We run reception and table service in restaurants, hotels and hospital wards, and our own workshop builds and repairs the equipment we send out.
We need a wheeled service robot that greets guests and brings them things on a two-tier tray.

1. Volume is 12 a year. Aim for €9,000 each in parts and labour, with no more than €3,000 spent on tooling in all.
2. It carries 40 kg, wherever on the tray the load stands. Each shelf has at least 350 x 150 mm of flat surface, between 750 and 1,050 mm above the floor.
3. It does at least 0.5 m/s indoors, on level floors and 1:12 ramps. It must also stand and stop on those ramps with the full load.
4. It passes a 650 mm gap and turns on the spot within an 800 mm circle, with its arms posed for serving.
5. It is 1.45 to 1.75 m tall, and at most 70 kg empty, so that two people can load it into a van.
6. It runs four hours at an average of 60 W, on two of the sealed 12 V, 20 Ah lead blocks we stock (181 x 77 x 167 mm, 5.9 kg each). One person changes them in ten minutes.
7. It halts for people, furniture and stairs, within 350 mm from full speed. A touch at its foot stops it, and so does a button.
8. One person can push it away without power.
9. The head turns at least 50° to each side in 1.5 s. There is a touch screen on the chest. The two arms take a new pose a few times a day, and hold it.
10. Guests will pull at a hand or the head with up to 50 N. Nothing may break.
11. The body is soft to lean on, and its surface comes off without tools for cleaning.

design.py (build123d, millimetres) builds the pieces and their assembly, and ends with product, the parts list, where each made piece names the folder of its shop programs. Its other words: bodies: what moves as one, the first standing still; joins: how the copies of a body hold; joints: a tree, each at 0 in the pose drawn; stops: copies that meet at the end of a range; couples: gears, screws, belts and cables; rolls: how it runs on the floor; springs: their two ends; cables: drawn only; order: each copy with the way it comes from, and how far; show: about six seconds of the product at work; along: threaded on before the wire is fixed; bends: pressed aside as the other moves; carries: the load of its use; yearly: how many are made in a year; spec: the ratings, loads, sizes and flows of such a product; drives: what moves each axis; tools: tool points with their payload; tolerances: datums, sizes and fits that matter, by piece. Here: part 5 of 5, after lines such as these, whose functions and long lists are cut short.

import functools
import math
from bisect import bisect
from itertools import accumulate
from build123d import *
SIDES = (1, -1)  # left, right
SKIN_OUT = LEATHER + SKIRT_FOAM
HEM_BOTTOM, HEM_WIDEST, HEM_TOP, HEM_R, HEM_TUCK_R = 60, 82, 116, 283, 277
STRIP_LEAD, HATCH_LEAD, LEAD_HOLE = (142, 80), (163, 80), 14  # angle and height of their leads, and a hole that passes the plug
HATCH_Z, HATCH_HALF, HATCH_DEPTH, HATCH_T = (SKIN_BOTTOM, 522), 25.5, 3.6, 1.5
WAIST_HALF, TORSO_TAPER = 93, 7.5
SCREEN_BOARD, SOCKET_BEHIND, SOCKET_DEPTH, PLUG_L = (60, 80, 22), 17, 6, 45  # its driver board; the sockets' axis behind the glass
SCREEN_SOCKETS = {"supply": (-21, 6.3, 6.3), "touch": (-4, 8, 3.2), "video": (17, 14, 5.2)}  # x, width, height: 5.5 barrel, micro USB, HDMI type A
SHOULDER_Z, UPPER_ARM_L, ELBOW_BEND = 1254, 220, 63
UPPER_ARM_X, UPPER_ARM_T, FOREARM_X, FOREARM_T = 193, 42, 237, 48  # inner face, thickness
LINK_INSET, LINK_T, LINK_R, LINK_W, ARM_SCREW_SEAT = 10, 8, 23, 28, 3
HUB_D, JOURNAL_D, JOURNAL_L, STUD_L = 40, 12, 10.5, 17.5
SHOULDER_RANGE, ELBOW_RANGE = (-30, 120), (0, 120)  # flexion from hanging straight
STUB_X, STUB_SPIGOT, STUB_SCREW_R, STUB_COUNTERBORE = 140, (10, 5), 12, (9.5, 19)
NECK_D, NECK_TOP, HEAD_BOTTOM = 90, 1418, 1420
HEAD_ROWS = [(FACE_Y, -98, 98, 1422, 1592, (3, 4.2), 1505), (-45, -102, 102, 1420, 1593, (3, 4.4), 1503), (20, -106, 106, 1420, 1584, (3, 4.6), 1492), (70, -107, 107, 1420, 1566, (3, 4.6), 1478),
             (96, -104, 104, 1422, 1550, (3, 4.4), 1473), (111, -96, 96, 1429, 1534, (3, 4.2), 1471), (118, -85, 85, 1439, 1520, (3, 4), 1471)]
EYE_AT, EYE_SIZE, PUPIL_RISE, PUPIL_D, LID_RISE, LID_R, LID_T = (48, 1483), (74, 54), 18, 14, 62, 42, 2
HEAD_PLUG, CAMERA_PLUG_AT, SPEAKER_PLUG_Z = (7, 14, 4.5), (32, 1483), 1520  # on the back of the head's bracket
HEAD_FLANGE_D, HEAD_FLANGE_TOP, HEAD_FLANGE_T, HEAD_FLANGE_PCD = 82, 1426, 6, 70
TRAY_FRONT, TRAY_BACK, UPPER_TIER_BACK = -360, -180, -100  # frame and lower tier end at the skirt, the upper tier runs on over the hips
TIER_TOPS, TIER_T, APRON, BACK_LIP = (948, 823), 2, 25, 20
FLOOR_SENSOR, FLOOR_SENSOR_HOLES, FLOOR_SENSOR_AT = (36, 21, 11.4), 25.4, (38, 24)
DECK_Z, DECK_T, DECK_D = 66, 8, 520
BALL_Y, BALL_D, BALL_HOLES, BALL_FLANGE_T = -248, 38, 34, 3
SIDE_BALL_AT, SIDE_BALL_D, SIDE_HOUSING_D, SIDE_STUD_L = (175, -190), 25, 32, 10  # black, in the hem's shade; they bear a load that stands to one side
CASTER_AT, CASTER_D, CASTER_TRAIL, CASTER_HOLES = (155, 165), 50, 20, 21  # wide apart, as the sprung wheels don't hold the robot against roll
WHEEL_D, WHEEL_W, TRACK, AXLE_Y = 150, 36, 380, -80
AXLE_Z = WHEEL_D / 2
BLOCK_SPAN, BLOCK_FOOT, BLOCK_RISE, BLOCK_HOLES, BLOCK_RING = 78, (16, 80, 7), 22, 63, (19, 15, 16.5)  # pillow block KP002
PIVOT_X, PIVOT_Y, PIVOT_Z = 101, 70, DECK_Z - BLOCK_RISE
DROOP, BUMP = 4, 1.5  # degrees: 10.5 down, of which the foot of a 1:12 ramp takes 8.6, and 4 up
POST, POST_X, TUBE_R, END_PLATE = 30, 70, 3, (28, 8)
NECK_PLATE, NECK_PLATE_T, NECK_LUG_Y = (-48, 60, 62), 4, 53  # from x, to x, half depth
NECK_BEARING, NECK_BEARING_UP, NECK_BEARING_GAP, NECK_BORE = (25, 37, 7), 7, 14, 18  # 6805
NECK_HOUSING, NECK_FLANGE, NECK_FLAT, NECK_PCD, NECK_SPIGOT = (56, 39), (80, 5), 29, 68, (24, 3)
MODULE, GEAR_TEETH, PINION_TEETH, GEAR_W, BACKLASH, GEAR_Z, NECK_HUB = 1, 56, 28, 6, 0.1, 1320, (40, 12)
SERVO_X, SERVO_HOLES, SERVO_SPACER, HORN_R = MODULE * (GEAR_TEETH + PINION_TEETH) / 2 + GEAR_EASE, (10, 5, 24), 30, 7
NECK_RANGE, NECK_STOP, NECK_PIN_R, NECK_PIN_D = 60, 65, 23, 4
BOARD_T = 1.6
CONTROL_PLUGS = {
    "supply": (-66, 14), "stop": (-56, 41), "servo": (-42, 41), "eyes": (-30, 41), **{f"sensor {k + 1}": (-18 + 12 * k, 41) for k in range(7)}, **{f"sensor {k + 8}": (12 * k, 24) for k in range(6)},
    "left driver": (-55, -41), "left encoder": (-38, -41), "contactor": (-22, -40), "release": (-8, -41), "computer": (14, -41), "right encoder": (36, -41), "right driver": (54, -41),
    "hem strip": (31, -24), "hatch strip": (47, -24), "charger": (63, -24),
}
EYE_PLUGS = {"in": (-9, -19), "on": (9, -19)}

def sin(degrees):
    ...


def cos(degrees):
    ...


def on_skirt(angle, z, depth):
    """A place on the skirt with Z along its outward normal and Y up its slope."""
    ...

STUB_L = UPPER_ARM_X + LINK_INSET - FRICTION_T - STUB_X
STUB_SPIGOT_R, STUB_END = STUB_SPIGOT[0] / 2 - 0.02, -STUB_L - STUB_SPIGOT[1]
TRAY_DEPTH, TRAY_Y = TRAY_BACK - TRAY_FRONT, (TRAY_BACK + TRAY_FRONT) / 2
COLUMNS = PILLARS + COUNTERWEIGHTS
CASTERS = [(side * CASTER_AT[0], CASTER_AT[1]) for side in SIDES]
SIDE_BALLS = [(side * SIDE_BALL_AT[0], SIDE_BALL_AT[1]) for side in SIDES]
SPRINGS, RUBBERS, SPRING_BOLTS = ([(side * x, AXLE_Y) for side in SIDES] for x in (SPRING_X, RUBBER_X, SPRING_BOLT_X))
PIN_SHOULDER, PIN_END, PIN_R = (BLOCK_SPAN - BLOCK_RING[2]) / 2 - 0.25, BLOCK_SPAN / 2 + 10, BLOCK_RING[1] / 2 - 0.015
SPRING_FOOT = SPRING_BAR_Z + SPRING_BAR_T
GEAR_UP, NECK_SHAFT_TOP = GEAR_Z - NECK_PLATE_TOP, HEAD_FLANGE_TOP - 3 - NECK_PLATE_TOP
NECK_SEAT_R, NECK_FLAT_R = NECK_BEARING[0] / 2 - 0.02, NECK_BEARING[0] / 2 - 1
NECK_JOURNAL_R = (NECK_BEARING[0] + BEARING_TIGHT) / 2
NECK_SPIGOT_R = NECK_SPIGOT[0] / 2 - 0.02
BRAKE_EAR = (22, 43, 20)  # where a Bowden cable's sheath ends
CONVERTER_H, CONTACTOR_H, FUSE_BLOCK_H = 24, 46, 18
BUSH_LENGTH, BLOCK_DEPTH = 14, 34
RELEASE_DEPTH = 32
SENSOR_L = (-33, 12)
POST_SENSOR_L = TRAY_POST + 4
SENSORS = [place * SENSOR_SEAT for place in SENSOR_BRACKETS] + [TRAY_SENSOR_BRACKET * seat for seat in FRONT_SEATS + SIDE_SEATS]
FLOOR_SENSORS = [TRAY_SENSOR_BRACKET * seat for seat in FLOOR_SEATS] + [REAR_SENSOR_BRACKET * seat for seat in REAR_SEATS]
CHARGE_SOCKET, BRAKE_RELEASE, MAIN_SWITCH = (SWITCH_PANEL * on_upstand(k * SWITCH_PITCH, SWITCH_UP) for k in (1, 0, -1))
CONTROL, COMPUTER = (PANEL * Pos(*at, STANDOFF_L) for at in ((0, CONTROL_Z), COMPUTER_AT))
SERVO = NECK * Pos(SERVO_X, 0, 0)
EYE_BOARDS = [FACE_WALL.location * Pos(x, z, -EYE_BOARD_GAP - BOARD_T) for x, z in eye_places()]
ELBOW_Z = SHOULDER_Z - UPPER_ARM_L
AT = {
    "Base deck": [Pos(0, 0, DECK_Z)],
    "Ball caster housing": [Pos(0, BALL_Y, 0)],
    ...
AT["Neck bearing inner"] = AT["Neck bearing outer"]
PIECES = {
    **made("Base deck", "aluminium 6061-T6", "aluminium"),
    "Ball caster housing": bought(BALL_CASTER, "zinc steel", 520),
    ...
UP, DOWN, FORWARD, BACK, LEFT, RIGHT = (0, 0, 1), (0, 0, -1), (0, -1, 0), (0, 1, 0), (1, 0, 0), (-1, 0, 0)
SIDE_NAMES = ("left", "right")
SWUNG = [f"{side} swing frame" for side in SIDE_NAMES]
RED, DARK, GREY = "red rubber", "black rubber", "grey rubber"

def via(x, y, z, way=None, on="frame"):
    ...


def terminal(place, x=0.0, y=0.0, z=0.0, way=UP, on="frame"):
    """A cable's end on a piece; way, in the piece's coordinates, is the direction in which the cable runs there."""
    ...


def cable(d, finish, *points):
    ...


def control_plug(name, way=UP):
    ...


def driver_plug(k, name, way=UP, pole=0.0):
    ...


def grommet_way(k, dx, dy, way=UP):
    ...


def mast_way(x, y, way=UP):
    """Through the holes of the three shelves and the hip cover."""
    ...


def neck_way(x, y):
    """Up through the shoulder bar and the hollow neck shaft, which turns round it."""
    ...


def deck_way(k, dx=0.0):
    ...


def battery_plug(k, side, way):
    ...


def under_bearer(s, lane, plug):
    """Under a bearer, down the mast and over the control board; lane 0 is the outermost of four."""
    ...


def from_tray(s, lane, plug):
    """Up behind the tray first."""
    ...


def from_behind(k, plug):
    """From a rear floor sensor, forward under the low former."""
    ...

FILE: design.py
def side_cables(k, s):
    name, out, inward = SIDE_NAMES[k], (s, 0, 0), (-s, 0, 0)
    return [
        cable(4, RED, terminal(AT["Contactor"][0], 3 * s, -18, CONTACTOR_H + 8), (-42 + 30 * s, 72, 392), via(s * 68, 68, 371, out), via(s * 105, 68, 371, out), (s * 155, 40, 358), driver_plug(k, "supply", DOWN, 2.5)),
        cable(4, DARK, terminal(AT["Fuse block"][0], -15 + 3 * s, 27, FUSE_BLOCK_H + 8), (27 + 16 * s, 108, 368), via(s * 68, 82, 366, out), via(s * 105, 82, 366, out), (s * 158, 50, 352), driver_plug(k, "supply", DOWN, -2.5)),
        cable(4, GREY, control_plug(f"{name} driver"), (s * 54, 58, 412), via(s * 72, 66, 390, out), via(s * 102, 66, 390, out), (s * 168 - 29, 20, 365), driver_plug(k, "control", DOWN)),
        cable(5, GREY, driver_plug(k, "motor"), (s * 162 - 12, -88, 342), (s * 149, -124, 332), *grommet_way(k + 1, s * 3, 3, DOWN), (s * 122, -146, 248), (s * 94, -130, 226), terminal(AT["Wheel motor"][k], -s * 11, -34, 100, out, SWUNG[k])),
        cable(3.5, GREY, driver_plug(k, "brake"), (s * 160 - 15, -85, 335), (s * 142, -128, 326), *grommet_way(k + 1, -s * 3, -4, DOWN), (s * 150, -150, 262), (s * 142, -134, 249), terminal(AT["Wheel brake"][k], 0, -29, 20, BACK, SWUNG[k])),
        cable(3.5, GREY, terminal(AT["Wheel encoder"][k], -s * 7, -24.5, 9, inward, SWUNG[k]), (s * 90, -104, 266), (s * 40, -60, 262), (s * 12, 22, 268), *grommet_way(3, s * 7, 0), (s * 28, 64, 388), control_plug(f"{name} encoder", DOWN)),
        cable(4, DARK, terminal(BRAKE_RELEASE, 0, -s * 4, -RELEASE_DEPTH, DOWN), (s * 4, 110, 336), (s * 4, 68, 328), *grommet_way(3, s * 3.5, 6, DOWN), (s * 10, 36, 259), (s * 55, -20, 246),  # Bowden cable
              terminal(AT["Wheel brake"][k], -s * BRAKE_EAR[0], *BRAKE_EAR[1:], out, SWUNG[k])),
        cable(3.5, GREY, terminal(SENSORS[k], z=SENSOR_L[0], way=DOWN), (s * 50, -131, 44), (s * 18, -136, 45), *deck_way(0, s * 3), (s * 4, -105, 190), (s * 3, 18, 262), *grommet_way(3, s * 3, -6), (s * 11, 58, 350), (s * 10, 66, 400), (s * 8, 68, 480), control_plug(f"sensor {k + 1}", DOWN)),
        cable(3.5, GREY, terminal(SENSORS[3 + k], z=SENSOR_L[0], way=DOWN), (s * 96, -163, 800), *from_tray(s, 3, f"sensor {k + 4}")),
        cable(3.5, GREY, terminal(SENSORS[5 + k], z=SENSOR_L[0], way=DOWN), (s * 132, -184, 777), (s * 112, -164, 804), *from_tray(s, 1, f"sensor {k + 6}")),
        cable(3.5, GREY, terminal(FLOOR_SENSORS[k], z=FLOOR_SENSOR[2]), (s * 138, -226, 772), (s * 124, -190, 768), (s * 104, -162, 802), *from_tray(s, 2, f"sensor {k + 8}")),
        cable(3.5, GREY, terminal(AT["Post sensor"][k], z=-POST_SENSOR_L, way=DOWN), (s * 204, TRAY_FRONT + 62, 920), (s * 172, TRAY_FRONT + 92, 940), (s * 90, -236, 940), via(s * 58, -196, 934, BACK), (s * 54, -168, 922), *under_bearer(s, 0, f"sensor {k + 10}")),
        cable(3.5, GREY, *from_behind(k, f"sensor {k + 12}")),
    ]


USB_PORTS = ((-19, 5), (-1, 5), (-1, 13))  # along the computer's edge, and above its board

def from_usb(k, x, y):
    """Straight out for the plug's length, then round the control board and up the mast."""
    along, high = USB_PORTS[k]
    return [terminal(COMPUTER, 54, along, BOARD_T + high, LEFT), terminal(COMPUTER, 92, along, BOARD_T + high, LEFT), (-79 + 2 * k, 38 + 4 * k, 378 + 9 * k), (-72, 52 + 5 * k, 470), (-40, 48 + 5 * k, 524), via(x, 34 + 5 * k, 530, FORWARD), via(x, y + 12, 530, FORWARD), via(x, y, 545, UP), *mast_way(x, y)[1:]]


def from_control(name, x, y):
    """From a plug at the control board's top edge, over it and up the mast."""
    return [control_plug(name), ((x - CONTROL_PLUGS[name][0]) / 2, 50, 524), via(x, 20, 531.5, FORWARD), via(x, y - 2, 545, UP), *mast_way(x, y)[1:]]


def to_screen(name):
    """Straight up into one of the screen's sockets, for the length of a plug."""
    x, mouth = SCREEN_SOCKETS[name][0], -SCREEN_BOARD[1] / 2
    return [(0.7 * x, -42, 975), *[terminal(SCREEN, x, y, -SOCKET_BEHIND, BACK) for y in (mouth - PLUG_L, mouth + SOCKET_DEPTH)]]


def head_plug(place, end, x=0.0):
    """The lower (-1) or upper (1) end of a plug on the head's bracket."""
    return terminal(place, x, end * HEAD_PLUG[1] / 2, HEAD_PLUG[2] / 2, BACK, "head")


FUSES, CONTACTOR, SWITCH_BLOCK = AT["Fuse block"][0], AT["Contactor"][0], AT["Main switch block"][0]
CONVERTERS = AT["Converter 12 V"] + AT["Converter 5 V"]
SCREEN = AT["Screen"][0]
CABLES = [
    cable(5, RED, battery_plug(0, -1, FORWARD), via(0, 174, 254, RIGHT), battery_plug(1, 1, BACK)),
    cable(5, RED, battery_plug(0, 1, FORWARD), (32, 166, 264), *grommet_way(0, 5, 4), (9, 172, 330), terminal(SWITCH_BLOCK, 15, 0, -20, RIGHT)),
    cable(5, DARK, battery_plug(1, -1, FORWARD), (-28, 160, 264), *grommet_way(0, 4, -5), (14, 136, 342), terminal(FUSES, -15, 27, FUSE_BLOCK_H + 8, DOWN)),
    cable(5, RED, terminal(SWITCH_BLOCK, z=-BLOCK_DEPTH, way=DOWN), (52, 144, 346), terminal(FUSES, 15, 27, FUSE_BLOCK_H + 8, DOWN)),
    cable(4, GREY, terminal(CHARGE_SOCKET, z=-26, way=DOWN), (-36, 168, 326), via(0, 176, 311, LEFT), (24, 160, 309), terminal(FUSES, -16, 35, 10, FORWARD)),
    cable(3, RED, terminal(FUSES, 20, 35, 10, BACK), (58, 168, 309), (46, 190, 313), terminal(SWITCH_BLOCK, 0, -18, -20, BACK)),
    cable(5, RED, terminal(FUSES, -20, 16, FUSE_BLOCK_H), (8, 117, 366), (-22, 118, 380), terminal(CONTACTOR, 0, 18, CONTACTOR_H + 8, DOWN)),
    cable(4, GREY, terminal(FUSES, 20, 6, FUSE_BLOCK_H), (62, 96, 400), (65, 66, 465), control_plug("supply", DOWN)),
    *[cable(4, GREY, terminal(FUSES, -16 + 32 * k, -35, 8, FORWARD), via(-6 + 52 * k, 0, 305, FORWARD), terminal(place, 16, 35, 8, FORWARD)) for k, place in enumerate(CONVERTERS)],
    cable(3.5, GREY, terminal(CONVERTERS[1], -16, 35, 8, BACK), via(38, 0, 311, BACK), (48, 24, 319), terminal(COMPUTER, -21, -28.5, BOARD_T + 1.6, BACK)),
    cable(3.5, GREY, terminal(CONVERTERS[0], -16, 35, 8, BACK), (-40, -45, 335), (-8, -16, 450), *mast_way(-4, -13), *to_screen("supply")),
    cable(5, GREY, terminal(COMPUTER, -6, -28.5, BOARD_T + 1.6, FORWARD), via(28, 12, 317, FORWARD), (8, -14, 380), *mast_way(4, -13), *to_screen("video")),
    cable(3, GREY, *from_usb(2, -9, 2), *to_screen("touch")),
    cable(3, GREY, terminal(COMPUTER, 10, 24.5, BOARD_T + 8.5), (-4, 52, 410), control_plug("computer", DOWN)),
    cable(3.5, GREY, control_plug("contactor"), (14, 58, 410), (-10, 70, 350), terminal(CONTACTOR, 22, -20, 20, RIGHT)),
    cable(3, GREY, control_plug("charger"), (-57, 90, 432), (-44, 170, 390), terminal(CHARGE_SOCKET, -9, 0, -20, LEFT)),
    cable(3, GREY, control_plug("release"), (6, 90, 425), (0, 170, 392), terminal(BRAKE_RELEASE, -9, 0, -24, LEFT)),
    cable(3.5, GREY, terminal(SENSORS[2], z=SENSOR_L[0], way=DOWN), (14, 160, 44), (64, 126, 44), (102, 124, 45), *deck_way(1), (120, 126, 200), (100, 136, 277), (20, 144, 278), *grommet_way(0, -5, -4), (-13, 138, 385), (-8, 72, 490), control_plug("sensor 3", DOWN)),
    cable(3.5, GREY, terminal(on_skirt(*STRIP_LEAD, SKIN_OUT), way=DOWN), (156, 184, 92), (148, 146, 200), (104, 142, 280), (22, 156, 280), *grommet_way(0, -5, 4), (-14, 146, 385), (-30, 76, 440), control_plug("hem strip", DOWN)),
    cable(3.5, GREY, terminal(on_skirt(*HATCH_LEAD, HATCH_DEPTH), way=DOWN), (80, 238, 92), (96, 222, 150), (124, 211, 132), (152, 182, 128), (148, 184, 178), (108, 213, 200), (90, 210, 262), (40, 186, 280), (6, 160, 279),  # slack, to lay the hatch aside
          *grommet_way(0, -1, 0), (-10, 142, 395), (-44, 78, 442), control_plug("hatch strip", DOWN)),
    *[c for k, s in enumerate(SIDES) for c in side_cables(k, s)],
    cable(4, GREY, *from_control("stop", 12, 6), (14, 30, 1080), terminal(AT["Stop button block"][0], z=-BLOCK_DEPTH)),
    *[cable(2.5, finish, terminal(AT["Stop button block"][0], x, -16, -20, FORWARD), terminal(AT["Reset button block"][0], x, 16, -20, FORWARD)) for x, finish in ((-3, RED), (3, DARK))],
    cable(3, GREY, *from_control("servo", 4, 9), (30, 30, 1150), via(SERVO_X, 78, 1250, UP), (SERVO_X, 66, 1288), terminal(SERVO, 0, 30, 12, FORWARD)),
    cable(3.5, GREY, *from_control("eyes", -4, 9), *neck_way(0, 4), via(6, -8, 1462, on="head"), via(12, -37, 1472, FORWARD, "head"), via(24, -48, 1470, on="head"), terminal(EYE_BOARDS[0], *EYE_PLUGS["in"], 0, UP, "head")),
    cable(3.5, GREY, terminal(EYE_BOARDS[0], *EYE_PLUGS["on"], 0, DOWN, "head"), via(0, -22, 1470, RIGHT, "head"), terminal(EYE_BOARDS[1], *EYE_PLUGS["in"], 0, UP, "head")),
    *[cable(3, GREY, *from_usb(k, -13, 5 * k + 2), *neck_way(4 * s, 0), via(18 * s, -16, 1452, on="head"), head_plug(AT["Camera plug"][k], -1)) for k, s in enumerate(SIDES)],
    *[cable(2.5, GREY, head_plug(AT["Camera plug"][k], 1), via(22 * s, -29, 1503, on="head"), via(10 * s, -42, 1496, FORWARD, "head"), via(9 * s, -62, 1492, on="head"), via(24 * s, -71, 1491, on="head"),
            terminal(AT["Eye camera"][k], -s * PUPIL_D / 2, 0, -12, (s, 0, 0), "head")) for k, s in enumerate(SIDES)],
    *[cable(1.6, finish, terminal(SCREEN, 3 * s, SCREEN_BOARD[1] / 2, -SOCKET_BEHIND, BACK), (s, -50, 1190), *neck_way(s, -4), via(s, -18, 1486, on="head"), head_plug(AT["Speaker plug"][0], -1, -s)) for s, finish in zip(SIDES, (RED, DARK))],
    *[cable(1.6, finish, head_plug(AT["Speaker plug"][0], 1, -s), via(3 * s, -40, 1549, on="head"), terminal(AT["Speaker"][0], 5 * s, 0, -17, on="head")) for s, finish in zip(SIDES, (RED, DARK))],
]

# ---------------------------------------------------------------- bodies, joins and order of assembly


def every(*names):
    return [f"{name}-{k + 1}" for name in names for k in range(len(AT[name]))]


def of_side(k, *names):
    """The left (0) or right (1) half of each piece's copies."""
    return [copy for name in names for copy in every(name)[k * len(AT[name]) // 2:(k + 1) * len(AT[name]) // 2]]


def at_hub(k, *names):
    """The copies at one arm joint: 0, 1 the shoulders, 2, 3 the elbows."""
    return [copy for name in names for copy in every(name)[k::4]]


def in_arm(k, name):
    return every(name)[2 * k:2 * k + 2]


def put(names, way=UP, travel=40, **more):
    return {"put": [names] if isinstance(names, str) else list(names), "from": way, "travel": travel, **more}


def axial(names, travel=40, sign=1):
    """Steps that bring copies in along their own Z, one step for each direction."""
    ways = {}
    for copy in names:
        name, _, number = copy.rpartition("-")
        ways.setdefault(tuple(round(sign * v, 4) for v in AT[name][int(number) - 1].z_axis.direction), []).append(copy)
    return [put(group, way, travel) for way, group in ways.items()]


def group(name, *steps):
    return {"group": name, "steps": list(steps)}


def joined(how, names, *others):
    return [[name, other, how] for name in names for other in others]


def paired(how, names, others):
    return [[name, other, how] for name, other in zip(names, others)]


BODIES = {"frame": [], "caster ball": ["Caster ball-1"], "neck pinion": every("Servo horn", "Neck pinion", "Pinion screw, thread lock")}
BODIES["head"] = ["Neck stop pin-3", *every(
    "Neck shaft", "Neck bearing inner", "Neck shaft circlip", "Neck gear", "Head flange", "Neck set screw, thread lock", "Head bracket", "Head flange screw, thread lock", "Head front", "Head back",
    "Head insert", "Head screw", "Head bracket screw", "Face tape", "Face panel", "Eye lens", "Eyelid", "Eye camera", "Eye board", "Eye board screw", "Speaker", "Camera plug", "Speaker plug")]
JOINTS = [
    {"name": "neck", "type": "hinge", "on": "frame", "moves": "head", "at": (0, 0, NECK_TOP), "axis": UP, "range": (-NECK_RANGE, NECK_RANGE)},
    {"name": "neck pinion", "type": "hinge", "on": "frame", "moves": "neck pinion", "at": (SERVO_X, 0, GEAR_Z), "axis": UP},
    {"name": "front caster", "type": "hinge", "on": "frame", "moves": "caster ball", "at": (0, BALL_Y, BALL_D / 2), "axis": LEFT},  # the ball rolls every way, and gives on its springs
]
SPRING_LIST = [{"copy": copy, "from": ["frame", (*at, DECK_Z)], "to": [swung, (*at, SPRING_FOOT)]} for copy, at, swung in zip(every("Wheel spring"), SPRINGS, SWUNG)]
JOINS = paired("press", every("Rubber buffer"), every("Spring bolt"))  # the rubber grips the bolt's thread
STOPS, DRIVE_STEPS = [], []
for k, (side, s) in enumerate(zip(SIDE_NAMES, SIDES)):
    mine = functools.partial(of_side, k)
    out, inward = (s, 0, 0), (-s, 0, 0)
    seat, seat_screw = f"Spring seat-{k + 1}", f"Seat screw, thread lock-{k + 1}"
    BODIES[SWUNG[k]] = [seat, seat_screw, *mine(
        "Swing arm", "Torque tube", "Pivot pin", "Spring bar", "Pivot bearing", "Gearbox", "Wheel motor", "Wheel brake", "Wheel encoder", "Gearbox screw, thread lock", "Spring bolt", "Spring bolt nut", "Rubber buffer", "Spring washer", "Spring nut")]
    BODIES[f"{side} wheel"] = mine("Gearbox shaft", "Wheel key", "Wheel hub", "Tyre", "Wheel washer", "Wheel screw, thread lock")
    BODIES[f"{side} caster fork"], BODIES[f"{side} caster wheel"] = mine("Caster fork"), mine("Caster wheel")
    BODIES[f"{side} ball"] = mine("Side caster ball")
    BODIES[f"{side} upper arm"] = [*mine("Upper link", "Upper arm inner", "Upper arm outer", "Elbow pin", "Elbow screw, thread lock"), *in_arm(k, "Arm insert"), *in_arm(k, "Arm screw"), *at_hub(k + 2, "Arm stop pin", "Friction washer", "Keyed washer", "Disc spring", "Arm nut")]
    BODIES[f"{side} forearm"] = [*mine("Forearm link", "Forearm inner", "Forearm outer"), *in_arm(k + 2, "Arm insert"), *in_arm(k + 2, "Arm screw")]
    JOINTS += [
        {"name": f"{side} suspension", "type": "hinge", "on": "frame", "moves": SWUNG[k], "at": (s * PIVOT_X, PIVOT_Y, PIVOT_Z), "axis": RIGHT, "range": (-DROOP, BUMP)},
        {"name": f"{side} wheel", "type": "hinge", "on": SWUNG[k], "moves": f"{side} wheel", "at": (s * TRACK / 2, AXLE_Y, AXLE_Z), "axis": LEFT},
        {"name": f"{side} caster swivel", "type": "hinge", "on": "frame", "moves": f"{side} caster fork", "at": (*CASTERS[k], DECK_Z), "axis": UP},
        {"name": f"{side} caster wheel", "type": "hinge", "on": f"{side} caster fork", "moves": f"{side} caster wheel", "at": (CASTERS[k][0], CASTERS[k][1] + CASTER_TRAIL, CASTER_D / 2), "axis": LEFT},
        {"name": f"{side} ball", "type": "hinge", "on": "frame", "moves": f"{side} ball", "at": (*SIDE_BALLS[k], SIDE_BALL_D / 2), "axis": LEFT},  # as the front ball
        {"name": f"{side} shoulder", "type": "hinge", "on": "frame", "moves": f"{side} upper arm", "at": (s * UPPER_ARM_X, 0, SHOULDER_Z), "axis": RIGHT, "range": SHOULDER_RANGE, "holds_by": [f"Friction washer-{k + 5}", f"Upper link-{k + 1}"]},
        {"name": f"{side} elbow", "type": "hinge", "on": f"{side} upper arm", "moves": f"{side} forearm", "at": (s * FOREARM_X, 0, ELBOW_Z), "axis": RIGHT, "range": [a - ELBOW_BEND for a in ELBOW_RANGE], "holds_by": [f"Friction washer-{k + 7}", f"Forearm link-{k + 1}"]},
    ]
    STOPS += [{"joint": f"{side} shoulder", "at": at, "between": [f"Upper link-{k + 1}", f"Arm stop pin-{k + 1}"]} for at in SHOULDER_RANGE]
    STOPS += [{"joint": f"{side} elbow", "at": at - ELBOW_BEND, "between": [f"Forearm link-{k + 1}", f"Arm stop pin-{k + 3}"]} for at in ELBOW_RANGE]
    # The rubber springs are no hard stop: squeezed by 4 mm they and the coils bear the whole loaded robot
    STOPS += [{"joint": f"{side} suspension", "at": -DROOP, "between": [*mine("Rubber buffer"), "Base deck-1"]}, {"joint": f"{side} suspension", "at": BUMP, "between": mine("Spring bar", "Rubber spring")}]
    DRIVE_STEPS += [
        group(f"{side} drive",
              group(f"{side} swing weldment", put(mine("Swing arm")), put(mine("Spring bar"), inward), put(mine("Torque tube"), inward), put(mine("Pivot pin"), out, 2 * PIN_END)), put(f"@{side} swing weldment"),
              put(mine("Spring bolt"), DOWN, 110), put(mine("Spring bolt nut"), UP, 110), put(seat), put(seat_screw, DOWN),
              put(mine("Gearbox", "Wheel motor", "Wheel brake", "Wheel encoder", "Gearbox shaft"), out), put(mine("Gearbox screw, thread lock"), inward, 25), put(mine("Wheel key")),
              put(mine("Wheel hub", "Tyre"), out), put(mine("Wheel washer"), out), put(mine("Wheel screw, thread lock"), out),
              *[put(block, way) for *block, way in zip(mine("Pivot block"), mine("Pivot bearing"), (out, inward))], put(mine("Wheel spring"))),
        put(f"@{side} drive", DOWN, 230), *[put(mine(name), UP, 60) for name in ("Rubber buffer", "Spring washer", "Spring nut")], *axial(mine("Block screw, thread lock")),
    ]


def sensor_steps(n):
    """A range sensor goes into its bracket between two nuts."""
    return [*axial([f"Range sensor-{n}"]), *axial([f"Sensor nut-{n}"]), *axial([f"Sensor nut-{n + len(SENSORS)}"])]


def with_nuts(name, nuts):
    """Clinch nuts are pressed in on the bench."""
    return group(f"{name} with nuts", put(name), *axial(nuts, 10))


def skin_bracket_steps(numbers):
    return [step for n in numbers for step in (with_nuts(f"Skin bracket-{n}", [f"Bracket nut-{n}"]), put(f"@Skin bracket-{n} with nuts"), put(f"Skin bracket screw-{n}"))]


RIVET_NUTS = {"skin": every("Rivet nut")[:8], "posts": every("Rivet nut")[8:12], "rail": every("Rivet nut")[12:]}
SHELF_NUTS = {shelf: every("Shelf nut")[4 * k:4 * k + 4] for k, shelf in enumerate(every("Former shelf"))}
MAST_GROMMETS = every("Shelf grommet", "Gusset grommet", "Bar grommet")
CHEST_PATH = [(0, -6, 0), (0, 0, 60), (0, -44, 0), (0, 0, 390)]  # up behind the upper tier's lip first
ORDER = [
    put("Base deck-1"), put(every("Deck grommet")), put(["Ball caster housing-1", "Caster ball-1"], DOWN), *[put(of_side(k, "Caster plate", "Caster fork", "Caster wheel"), DOWN) for k in (0, 1)], *axial(every("Caster screw, thread lock"), 110),
    *[put(of_side(k, "Side caster housing, thread lock", "Side caster ball"), DOWN) for k in (0, 1)],
    *[step for n in (1, 2, 3) for step in (group(f"sensor {n}", put(f"Sensor bracket-{n}"), *sensor_steps(n)), put(f"@sensor {n}", DOWN, 60), put(every("Sensor bracket screw")[2 * n - 2:2 * n], DOWN, 70))],
    put(every("Spring seat")[2:], DOWN), put(every("Seat screw, thread lock")[2:]), put(every("Rubber spring"), DOWN), put(every("Rubber spring nut")),
    # Each drive comes in from below; its bolt draws the spring up, and a straightedge sets the pins in line as the blocks are screwed tight.
    # For service it leaves the same way, with the skirt on
    *DRIVE_STEPS,
    put("Battery cradle-1"), put(every("Battery rod")), put(every("Battery rod nut")[:2], UP, 200), put(every("Battery rod nut")[2:4], DOWN), put(every("Battery rod nut")[4:6]),
    group("battery clamp", put("Battery bar-1"), put("Battery pad-1", DOWN)), put("@battery clamp"), put(every("Battery rod nut")[6:]),
    put(every("Pillar", "Counterweight")), put(every("Pillar screw, thread lock")[:len(COLUMNS)], DOWN), *skin_bracket_steps(range(1, 7)),
    *[with_nuts(shelf, nuts) for shelf, nuts in SHELF_NUTS.items()],
    group("mast", put(every("Mast post")), *axial(every("Post sleeve")), *[put(f"@{shelf} with nuts", UP, travel) for shelf, travel in zip(SHELF_NUTS, (720, 560, 400))],
          put("Mast gusset-1", LEFT), put("Mast gusset-2", RIGHT), put("Shoulder bar-1"), *axial(every("Bar end plate")), put("Neck plate-1"), put("Button bracket-1", BACK, 120)),
    group("electronics", put("Electronics panel-1"), put(every("Control standoff", "Computer standoff"), FORWARD, 15), put(every("Control board", "Computer"), BACK), put(every("Board screw")[:4] + every("Computer screw"), BACK)),
    group("mast with boards", put("@mast"), *axial(MAST_GROMMETS + RIVET_NUTS["posts"], 15), put("@electronics", BACK, 200), put(every("Panel screw"), BACK, 200)),
    group("switch panel", put("Switch panel-1"), *axial(every("Brake release", "Main switch", "Charge socket"), 50), *axial(every("Main switch block"), 40, -1), *axial(every("Panel nut"), 50)),
    group("upper deck", put("Upper deck-1"), put(every("Grommet")), put(every("Driver spacer")), put(every("Motor driver board")), put(every("Board screw")[4:]), put(every("Converter 12 V", "Converter 5 V", "Contactor", "Fuse block")), put("@switch panel"), put(every("Unit screw"), UP, 100),
          *skin_bracket_steps(range(7, 11)), put("@mast with boards", UP, 100), put(every("Mast screw")), put(every("Mast nut"), DOWN)),
    put("@upper deck", UP, 60), put(every("Pillar screw, thread lock")[len(COLUMNS):]),
]
for level, name in enumerate(("Low former", "Middle former", "Top former")):
    ORDER += [put(f"{name}-1", FORWARD, 60), put(f"{name}-2", BACK, 60), *[step for name in ("Former washer", "Former screw") for step in axial(every(name)[:8][4 * level:4 * level + 4], 25)]]
SKIRT_PANELS = every("Hem", "Bottom panel", "Lower band", "Middle panel", "Upper band", "Top panel")
ORDER += [
    group("rear sensors", put("Rear sensor bracket-1"), *axial(every("Floor sensor")[2:], 20), *axial(every("Floor sensor screw")[4:], 20)), put("@rear sensors", DOWN), put(every("Rear sensor screw"), DOWN, 50),
    group("skin", put("Skirt skin-1"), *axial(RIVET_NUTS["skin"], 15)), put("@skin", UP, 1300), *axial(every("Wave washer")[:-2], 15), *axial(every("Skin screw", "Rim screw"), 15),
    put("Contact strip-1", UP, 1300), put("Skirt padding-1", UP, 1300),
    group("cover", *[put(name, UP, 400) for name in SKIRT_PANELS], put("Zip-1", BACK), put("Hem piping-1", DOWN), put("Hem pad-1", DOWN)), put("@cover", UP, 1300), put("Name plate-1", FORWARD),
    *[step for k in (0, 1) for step in (group(f"battery {k + 1}", *[put(of_side(k, name)) for name in ("Battery", "Battery connector", "Battery connector screw")]), put(f"@battery {k + 1}", BACK, 260))],
    put("Battery stop-1", BACK, 60), put(every("Battery stop screw")),
    group("battery hatch", put("Battery hatch-1"), put("Hatch strip-1", BACK)), put("@battery hatch", BACK), put("Service hatch-1", BACK),
    *axial(every("Hatch screw"), 15), put("Hip cover-1", FORWARD, 60), put("Hip cover-2", BACK, 60), put(every("Former washer")[8:]), put(every("Hip screw"), UP, 55),
    group("tray frame", put(every("Tray post", "Sensor post")), put(every("Tray rail", "Upper rail", "Sensor rail"), UP, 160), put(every("Tray bearer")), put(every("Knee plate"))),
    group("lower tier", put("Lower tier-1"), put(every("Tier stud")[4:])), group("upper tier", put("Upper tier-1"), put(every("Tier stud")[:4])),
    group("tray sensors", put("Tray sensor bracket-1"), *[step for n in (4, 5, 6, 7) for step in sensor_steps(n)], *axial(every("Floor sensor")[:2], 20), *axial(every("Floor sensor screw")[:4], 20)),
    group("tray", put("@tray frame"), put(RIVET_NUTS["rail"], DOWN), put("@upper tier"), put(every("Tier nut")[:4], DOWN, 30),
          {"put": ["@lower tier"], "path": [(0, 0, 32), (0, -330, 0)]}, put(every("Tier nut")[4:], DOWN, 30), put(every("Post cap"), DOWN), put(every("Post sensor"), BACK, 30), put("@tray sensors", DOWN, 60), put(every("Tray sensor screw"), DOWN, 70)),
    put("@tray", FORWARD, 100), *axial(every("Knee bolt"), 55), *axial(every("Knee washer"), 20), *axial(every("Knee nut"), 20),
    group("neck shaft", put("Neck shaft-1"), put(["Neck bearing outer-2", "Neck bearing inner-2"], DOWN), put("Neck spacer-1", DOWN), put(["Neck bearing outer-1", "Neck bearing inner-1"], DOWN), put("Neck shaft circlip-1", DOWN)),
    put("Neck housing-1"), put(every("Neck screw")[:4]), put(every("Neck stop pin")[:2]), put("@neck shaft"), put("Neck housing circlip-1", UP, 130),
    group("neck gear", put("Neck gear-1"), put("Neck stop pin-3", DOWN)), put("@neck gear", UP, 110), put("Head flange-1"), put(every("Neck set screw, thread lock"), RIGHT, 15),
    put(every("Servo spacer")), put(every("Neck servo", "Servo horn")), put(every("Servo screw, thread lock"), UP, 10), put("Neck pinion-1", UP, 15), put(every("Pinion screw, thread lock"), UP, 15),
    put("Neck-1", UP, 160), put(every("Wave washer")[-2:]), put(every("Neck screw")[4:]),
]
for k, s in enumerate(SIDES):
    ORDER += [put(f"Cheek-{k + 1}", (s, 0, 0), 100), *[put(f"{name}-{k + 1}", (s * cos(TORSO_TAPER), 0, -sin(TORSO_TAPER)), 60) for name in ("Cheek padding", "Cheek cover")], put(f"Shoulder stub-{k + 1}", (s, 0, 0), 120), put(of_side(k, "Stub screw, thread lock"), (s, 0, 0), 80)]
ORDER += [
    *axial(every("Cheek washer"), 15), *axial(every("Cheek bolt"), 170), *axial(every("Cheek nut"), 120),
    *axial(every("Stop button", "Reset button")), *axial(every("Stop button block", "Reset button block"), 20, -1),
    group("chest", put("Chest shell-1"), *axial(["Screen-1"]), *axial(["Screen frame-1"], 20, -1)),
    {"put": ["@chest"], "path": CHEST_PATH}, *axial(every("Shell screw")[:6], 15), *[{"put": [name], "path": CHEST_PATH} for name in every("Chest padding", "Chest panel")],
    put("Back shell-1", BACK, 120), *axial(every("Shell screw")[6:], 15), put("Back padding-1", BACK, 120), put("Back panel-1", BACK, 120), put("Yoke-1", UP, 200), put("Bow tie-1", UP, 130),
    put("Head bracket-1"), put(every("Head flange screw, thread lock")), put(every("Camera plug", "Speaker plug"), BACK),
    group("face", put("Head front-1"), put(every("Head insert"), BACK, 10), put("Face tape-1", FORWARD), put("Face panel-1", FORWARD), put(every("Eye lens"), FORWARD), put(every("Eyelid", "Eye camera"), FORWARD), put(every("Speaker"), BACK), put(every("Eye board"), BACK, 70), put(every("Eye board screw"), BACK)),
    put("@face", FORWARD, 100), put(every("Head bracket screw"), BACK), put("Head back-1", BACK, 100), put(every("Head screw"), BACK, 120),
]
for k, (side, s) in enumerate(zip(SIDE_NAMES, SIDES)):
    out = (s, 0, 0)
    for hub, limb, link_name in ((k, "Upper arm", "Upper link"), (k + 2, "Forearm", "Forearm link")):
        washers, plate = at_hub(hub, "Friction washer"), put(f"{link_name}-{k + 1}", out)
        if hub == k:
            ORDER += [group(f"{side} link", plate, put(f"Elbow pin-{k + 1}", out), put(of_side(k, "Elbow screw, thread lock"), (-s, 0, 0)))]
            plate = put(f"@{side} link", out)
        ORDER += [put(at_hub(hub, "Arm stop pin"), out), put(washers[0], out), put(f"{limb} inner-{k + 1}", out), put(in_arm(hub, "Arm insert"), out), plate, put(washers[1], out),
                  *[put(copy, out) for copy in at_hub(hub, "Keyed washer", "Disc spring", "Arm nut")], put(f"{limb} outer-{k + 1}", out, 80), put(in_arm(hub, "Arm screw"), out)]
        JOINS += joined("press", in_arm(hub, "Arm insert"), f"{limb} inner-{k + 1}")  # melted in
ORDER += [put(every("Bag", "Bag plate"))]

JOINS += [
    # MIG fillet welds of swing frames and mast, TIG on the tray's frame; the welds of sleeves and end plates are dressed flush
    *[join for k in (0, 1) for join in joined("weld", of_side(k, "Swing arm", "Torque tube"), *of_side(k, "Pivot pin", "Spring bar"))],
    *paired("weld", every("Torque tube"), every("Swing arm")), *joined("weld", every("Bar end plate"), "Shoulder bar-1"),
    *[join for k in (0, 1) for join in joined("weld", of_side(k, "Mast gusset", "Post sleeve"), f"Mast post-{k + 1}")],
    *joined("weld", every("Former shelf", "Shoulder bar", "Button bracket"), *every("Mast post")), ["Neck plate-1", "Shoulder bar-1", "weld"],
    *joined("weld", ("Upper rail-1", "Tray rail-1"), *every("Sensor post")), *joined("weld", ("Upper rail-2", "Sensor rail-1"), *every("Tray post")),
    *joined("weld", every("Tray bearer"), *every("Upper rail")), *paired("weld", every("Knee plate"), every("Tray bearer")),
    # Self-clinching studs, standoffs and nuts hold by the sheet that flows into their groove
    *joined("press", every("Tier stud")[:4], "Upper tier-1"), *joined("press", every("Tier stud")[4:], "Lower tier-1"), *joined("press", every("Control standoff", "Computer standoff"), "Electronics panel-1"),
    *paired("press", every("Bracket nut"), every("Skin bracket")), *[join for shelf, nuts in SHELF_NUTS.items() for join in joined("press", nuts, shelf)],
    # Rivet nuts are upset behind their sheet
    *joined("crimp", RIVET_NUTS["skin"], "Skirt skin-1"), *paired("crimp", RIVET_NUTS["posts"], ["Mast post-2"] * 2 + ["Mast post-1"] * 2), *joined("crimp", RIVET_NUTS["rail"], "Sensor rail-1"),
    # Knurled inserts are melted in
    *joined("press", every("Head insert"), "Head front-1"),
    # Ribbed plugs, bearing rings and dowels
    *paired("press", every("Post cap"), every("Tray post", "Sensor post")), *joined("press", every("Neck bearing inner"), "Neck shaft-1"),
    *joined("press", every("Neck stop pin")[:2], "Neck housing-1"), ["Neck stop pin-3", "Neck gear-1", "press"], *paired("press", every("Arm stop pin"), every("Shoulder stub", "Elbow pin")),
    *joined("snap", every("Grommet"), "Upper deck-1"), *joined("snap", every("Deck grommet"), "Base deck-1"), *paired("snap", MAST_GROMMETS, [*every("Former shelf"), *sorted(2 * every("Mast gusset")), "Shoulder bar-1"]),
    # Contact adhesive
    *joined("glue", ("Skirt padding-1", "Contact strip-1"), "Skirt skin-1"), ["Hem pad-1", "Skirt padding-1", "glue"], ["Name plate-1", "Middle panel-1", "glue"], *paired("glue", every("Cheek padding"), every("Cheek")),
    ["Chest padding-1", "Chest shell-1", "glue"], ["Back padding-1", "Back shell-1", "glue"], ["Battery pad-1", "Battery bar-1", "glue"], ["Hatch strip-1", "Battery hatch-1", "glue"],
    # Epoxy, and acrylic cement for the eyelids
    ["Screen frame-1", "Chest shell-1", "glue"], *joined("glue", every("Eyelid"), "Face panel-1"),
    # Double-sided tape or silicone, which let a part be changed
    ["Screen-1", "Screen frame-1", "glue"], *joined("glue", every("Face tape", "Speaker"), "Head front-1"), *joined("glue", every("Face panel", "Eye lens"), "Face tape-1"), *paired("glue", every("Eye camera"), every("Eye lens")),
    *joined("glue", every("Camera plug", "Speaker plug"), "Head bracket-1"), *paired("glue", every("Post sensor"), every("Sensor post")),
    # The sewn covers hold on hook-and-loop tape, and peel off to bare the screws of skin and shells
    *joined("glue", SKIRT_PANELS[1:], "Skirt padding-1"), *joined("glue", every("Chest panel", "Yoke"), "Chest padding-1"), *joined("glue", every("Back panel", "Yoke"), "Back padding-1"), *paired("glue", every("Cheek cover"), every("Cheek padding")),
    *paired("sew", SKIRT_PANELS, SKIRT_PANELS[1:]), *joined("sew", SKIRT_PANELS[3:], "Zip-1"), ["Chest panel-1", "Yoke-1", "sew"], ["Hem piping-1", "Hem-1", "sew"],
    ["Bow tie-1", "Neck-1", "tie"], ["Bag-1", "Upper tier-1", "rests"],
]

# The robot is built for level floors and 1:12 ramps. The spring brakes hold the full load there; stronger ones would lift its tail.
# The controller ramps at 0.5 m/s2. Where its accelerometer finds a slope it keeps to 0.25 m/s; it slows down likewise as soon as a range
# sensor answers, and halts 200 short. When something shows up nearer than that ramp needs, or a floor sensor finds no floor, it drops the contactor's coil, and the brakes close.
WHEEL_RPM, PAYLOAD_KG = 75, 40


def held(*features):
    return {"general": "ISO 2768-mK", "features": [{"at": at, "size": size, "ra": ra} for at, size, ra in features]}


JOURNAL = ((JOURNAL_D / 2 - 0.03, 0, JOURNAL_L / 2), "js8", 0.8)
TOLERANCES = {  # the neck's bearings sit on about k6, in H7; every other seat slides in H7 or H8
    "Pivot pin": held(*[((PIN_R, 0, side * BLOCK_SPAN / 2), "js7", 1.6) for side in SIDES]),
    "Neck shaft": held(((NECK_JOURNAL_R, 0, NECK_BEARING_UP + 3), [-0.008, 0.006], 0.8), ((NECK_SEAT_R, 0, GEAR_UP + GEAR_W / 2), "js8", 1.6)),
    "Neck housing": held(((NECK_BEARING[1] / 2, 0, NECK_BEARING_UP + 3), "H7", 1.6), ((NECK_SPIGOT_R, 0, -1), "js8", 1.6)),
    "Neck plate": held(((NECK_SPIGOT[0] / 2, 0, NECK_PLATE_T / 2), "H8", 1.6)),
    "Neck gear": held(((NECK_BEARING[0] / 2, 0, GEAR_W), "H8", 1.6)),
    "Head flange": held(((NECK_BEARING[0] / 2, 0, HEAD_FLANGE_T), "H8", 1.6)),
    "Bar end plate": held(((STUB_SPIGOT[0] / 2, 0, END_PLATE[1] / 2), "H8", 1.6)),
    "Shoulder stub": held(JOURNAL, ((STUB_SPIGOT_R, 0, -STUB_L - 2), "js8", 1.6)),
    "Elbow pin": held(JOURNAL),
    **{name: held(((JOURNAL_D / 2, 0, LINK_T / 2), "H8", 1.6)) for name in ("Upper link", "Forearm link")},
}

product = {
    "name": "Wheeled reception and waiter service robot",
    "yearly": 12,
    "pieces": PIECES,
    "bodies": BODIES,
    "joins": JOINS,
    "joints": JOINTS,
    "stops": STOPS,
    "springs": SPRING_LIST,
    "bends": [*[of_side(k, "Rubber spring", "Spring bar") for k in (0, 1)], *[[copy, "Base deck-1"] for copy in every("Rubber buffer")]],
    "couples": [{"follows": "neck pinion", "drive": "neck", "ratio": -GEAR_TEETH / PINION_TEETH, "between": ["Neck pinion-1", "Neck gear-1"]}],
    "rolls": {"along": FORWARD, "wheels": [["left wheel", "Tyre-1"], ["right wheel", "Tyre-2"], ["left caster wheel", "Caster wheel-1"], ["right caster wheel", "Caster wheel-2"], ["front caster", "Caster ball-1"],
                                             ["left ball", "Side caster ball-1"], ["right ball", "Side caster ball-2"]]},
    "drives": [
        *[{"joint": f"{side} wheel", "by": [f"Gearbox-{k + 1}", f"Gearbox shaft-{k + 1}"], "rated": 5, "peak": 11, "speed": 6 * WHEEL_RPM, "brake": True} for k, side in enumerate(SIDE_NAMES)],
        {"joint": "neck", "by": ["Neck servo-1", "Servo horn-1"], "rated": 1, "peak": 3, "speed": 45},
    ],
    "tools": [{"on": "Upper tier-1", "at": (0, TRAY_Y, TIER_TOPS[0]), "payload_kg": PAYLOAD_KG}],
    "carries": [{"on": ["Upper tier-1", "Lower tier-1"], "newtons": round(PAYLOAD_KG * 9.81)}],
    "tolerances": TOLERANCES,
    "cables": CABLES,
    "order": ORDER,
    "show": [
        {"light": True, "seconds": 0.3},
        {"move": {"roll": 700}, "seconds": 2},
        {"move": {"neck": 45}, "seconds": 1},
        {"move": {"neck": -45, "right shoulder": 70, "right elbow": 30}, "seconds": 1.5},
        {"move": {"neck": 0, "right shoulder": 0, "right elbow": 0}, "seconds": 1},
        {"move": {"roll": 0}, "seconds": 1.5},
    ],
    "spec": {"size": [2 * (FOREARM_X + FOREARM_T), HEM_R - TRAY_FRONT, HEAD_ROWS[1][4]], "grams": 63500, "volts": 24, "watts": 60, "run_hours": 4},
}
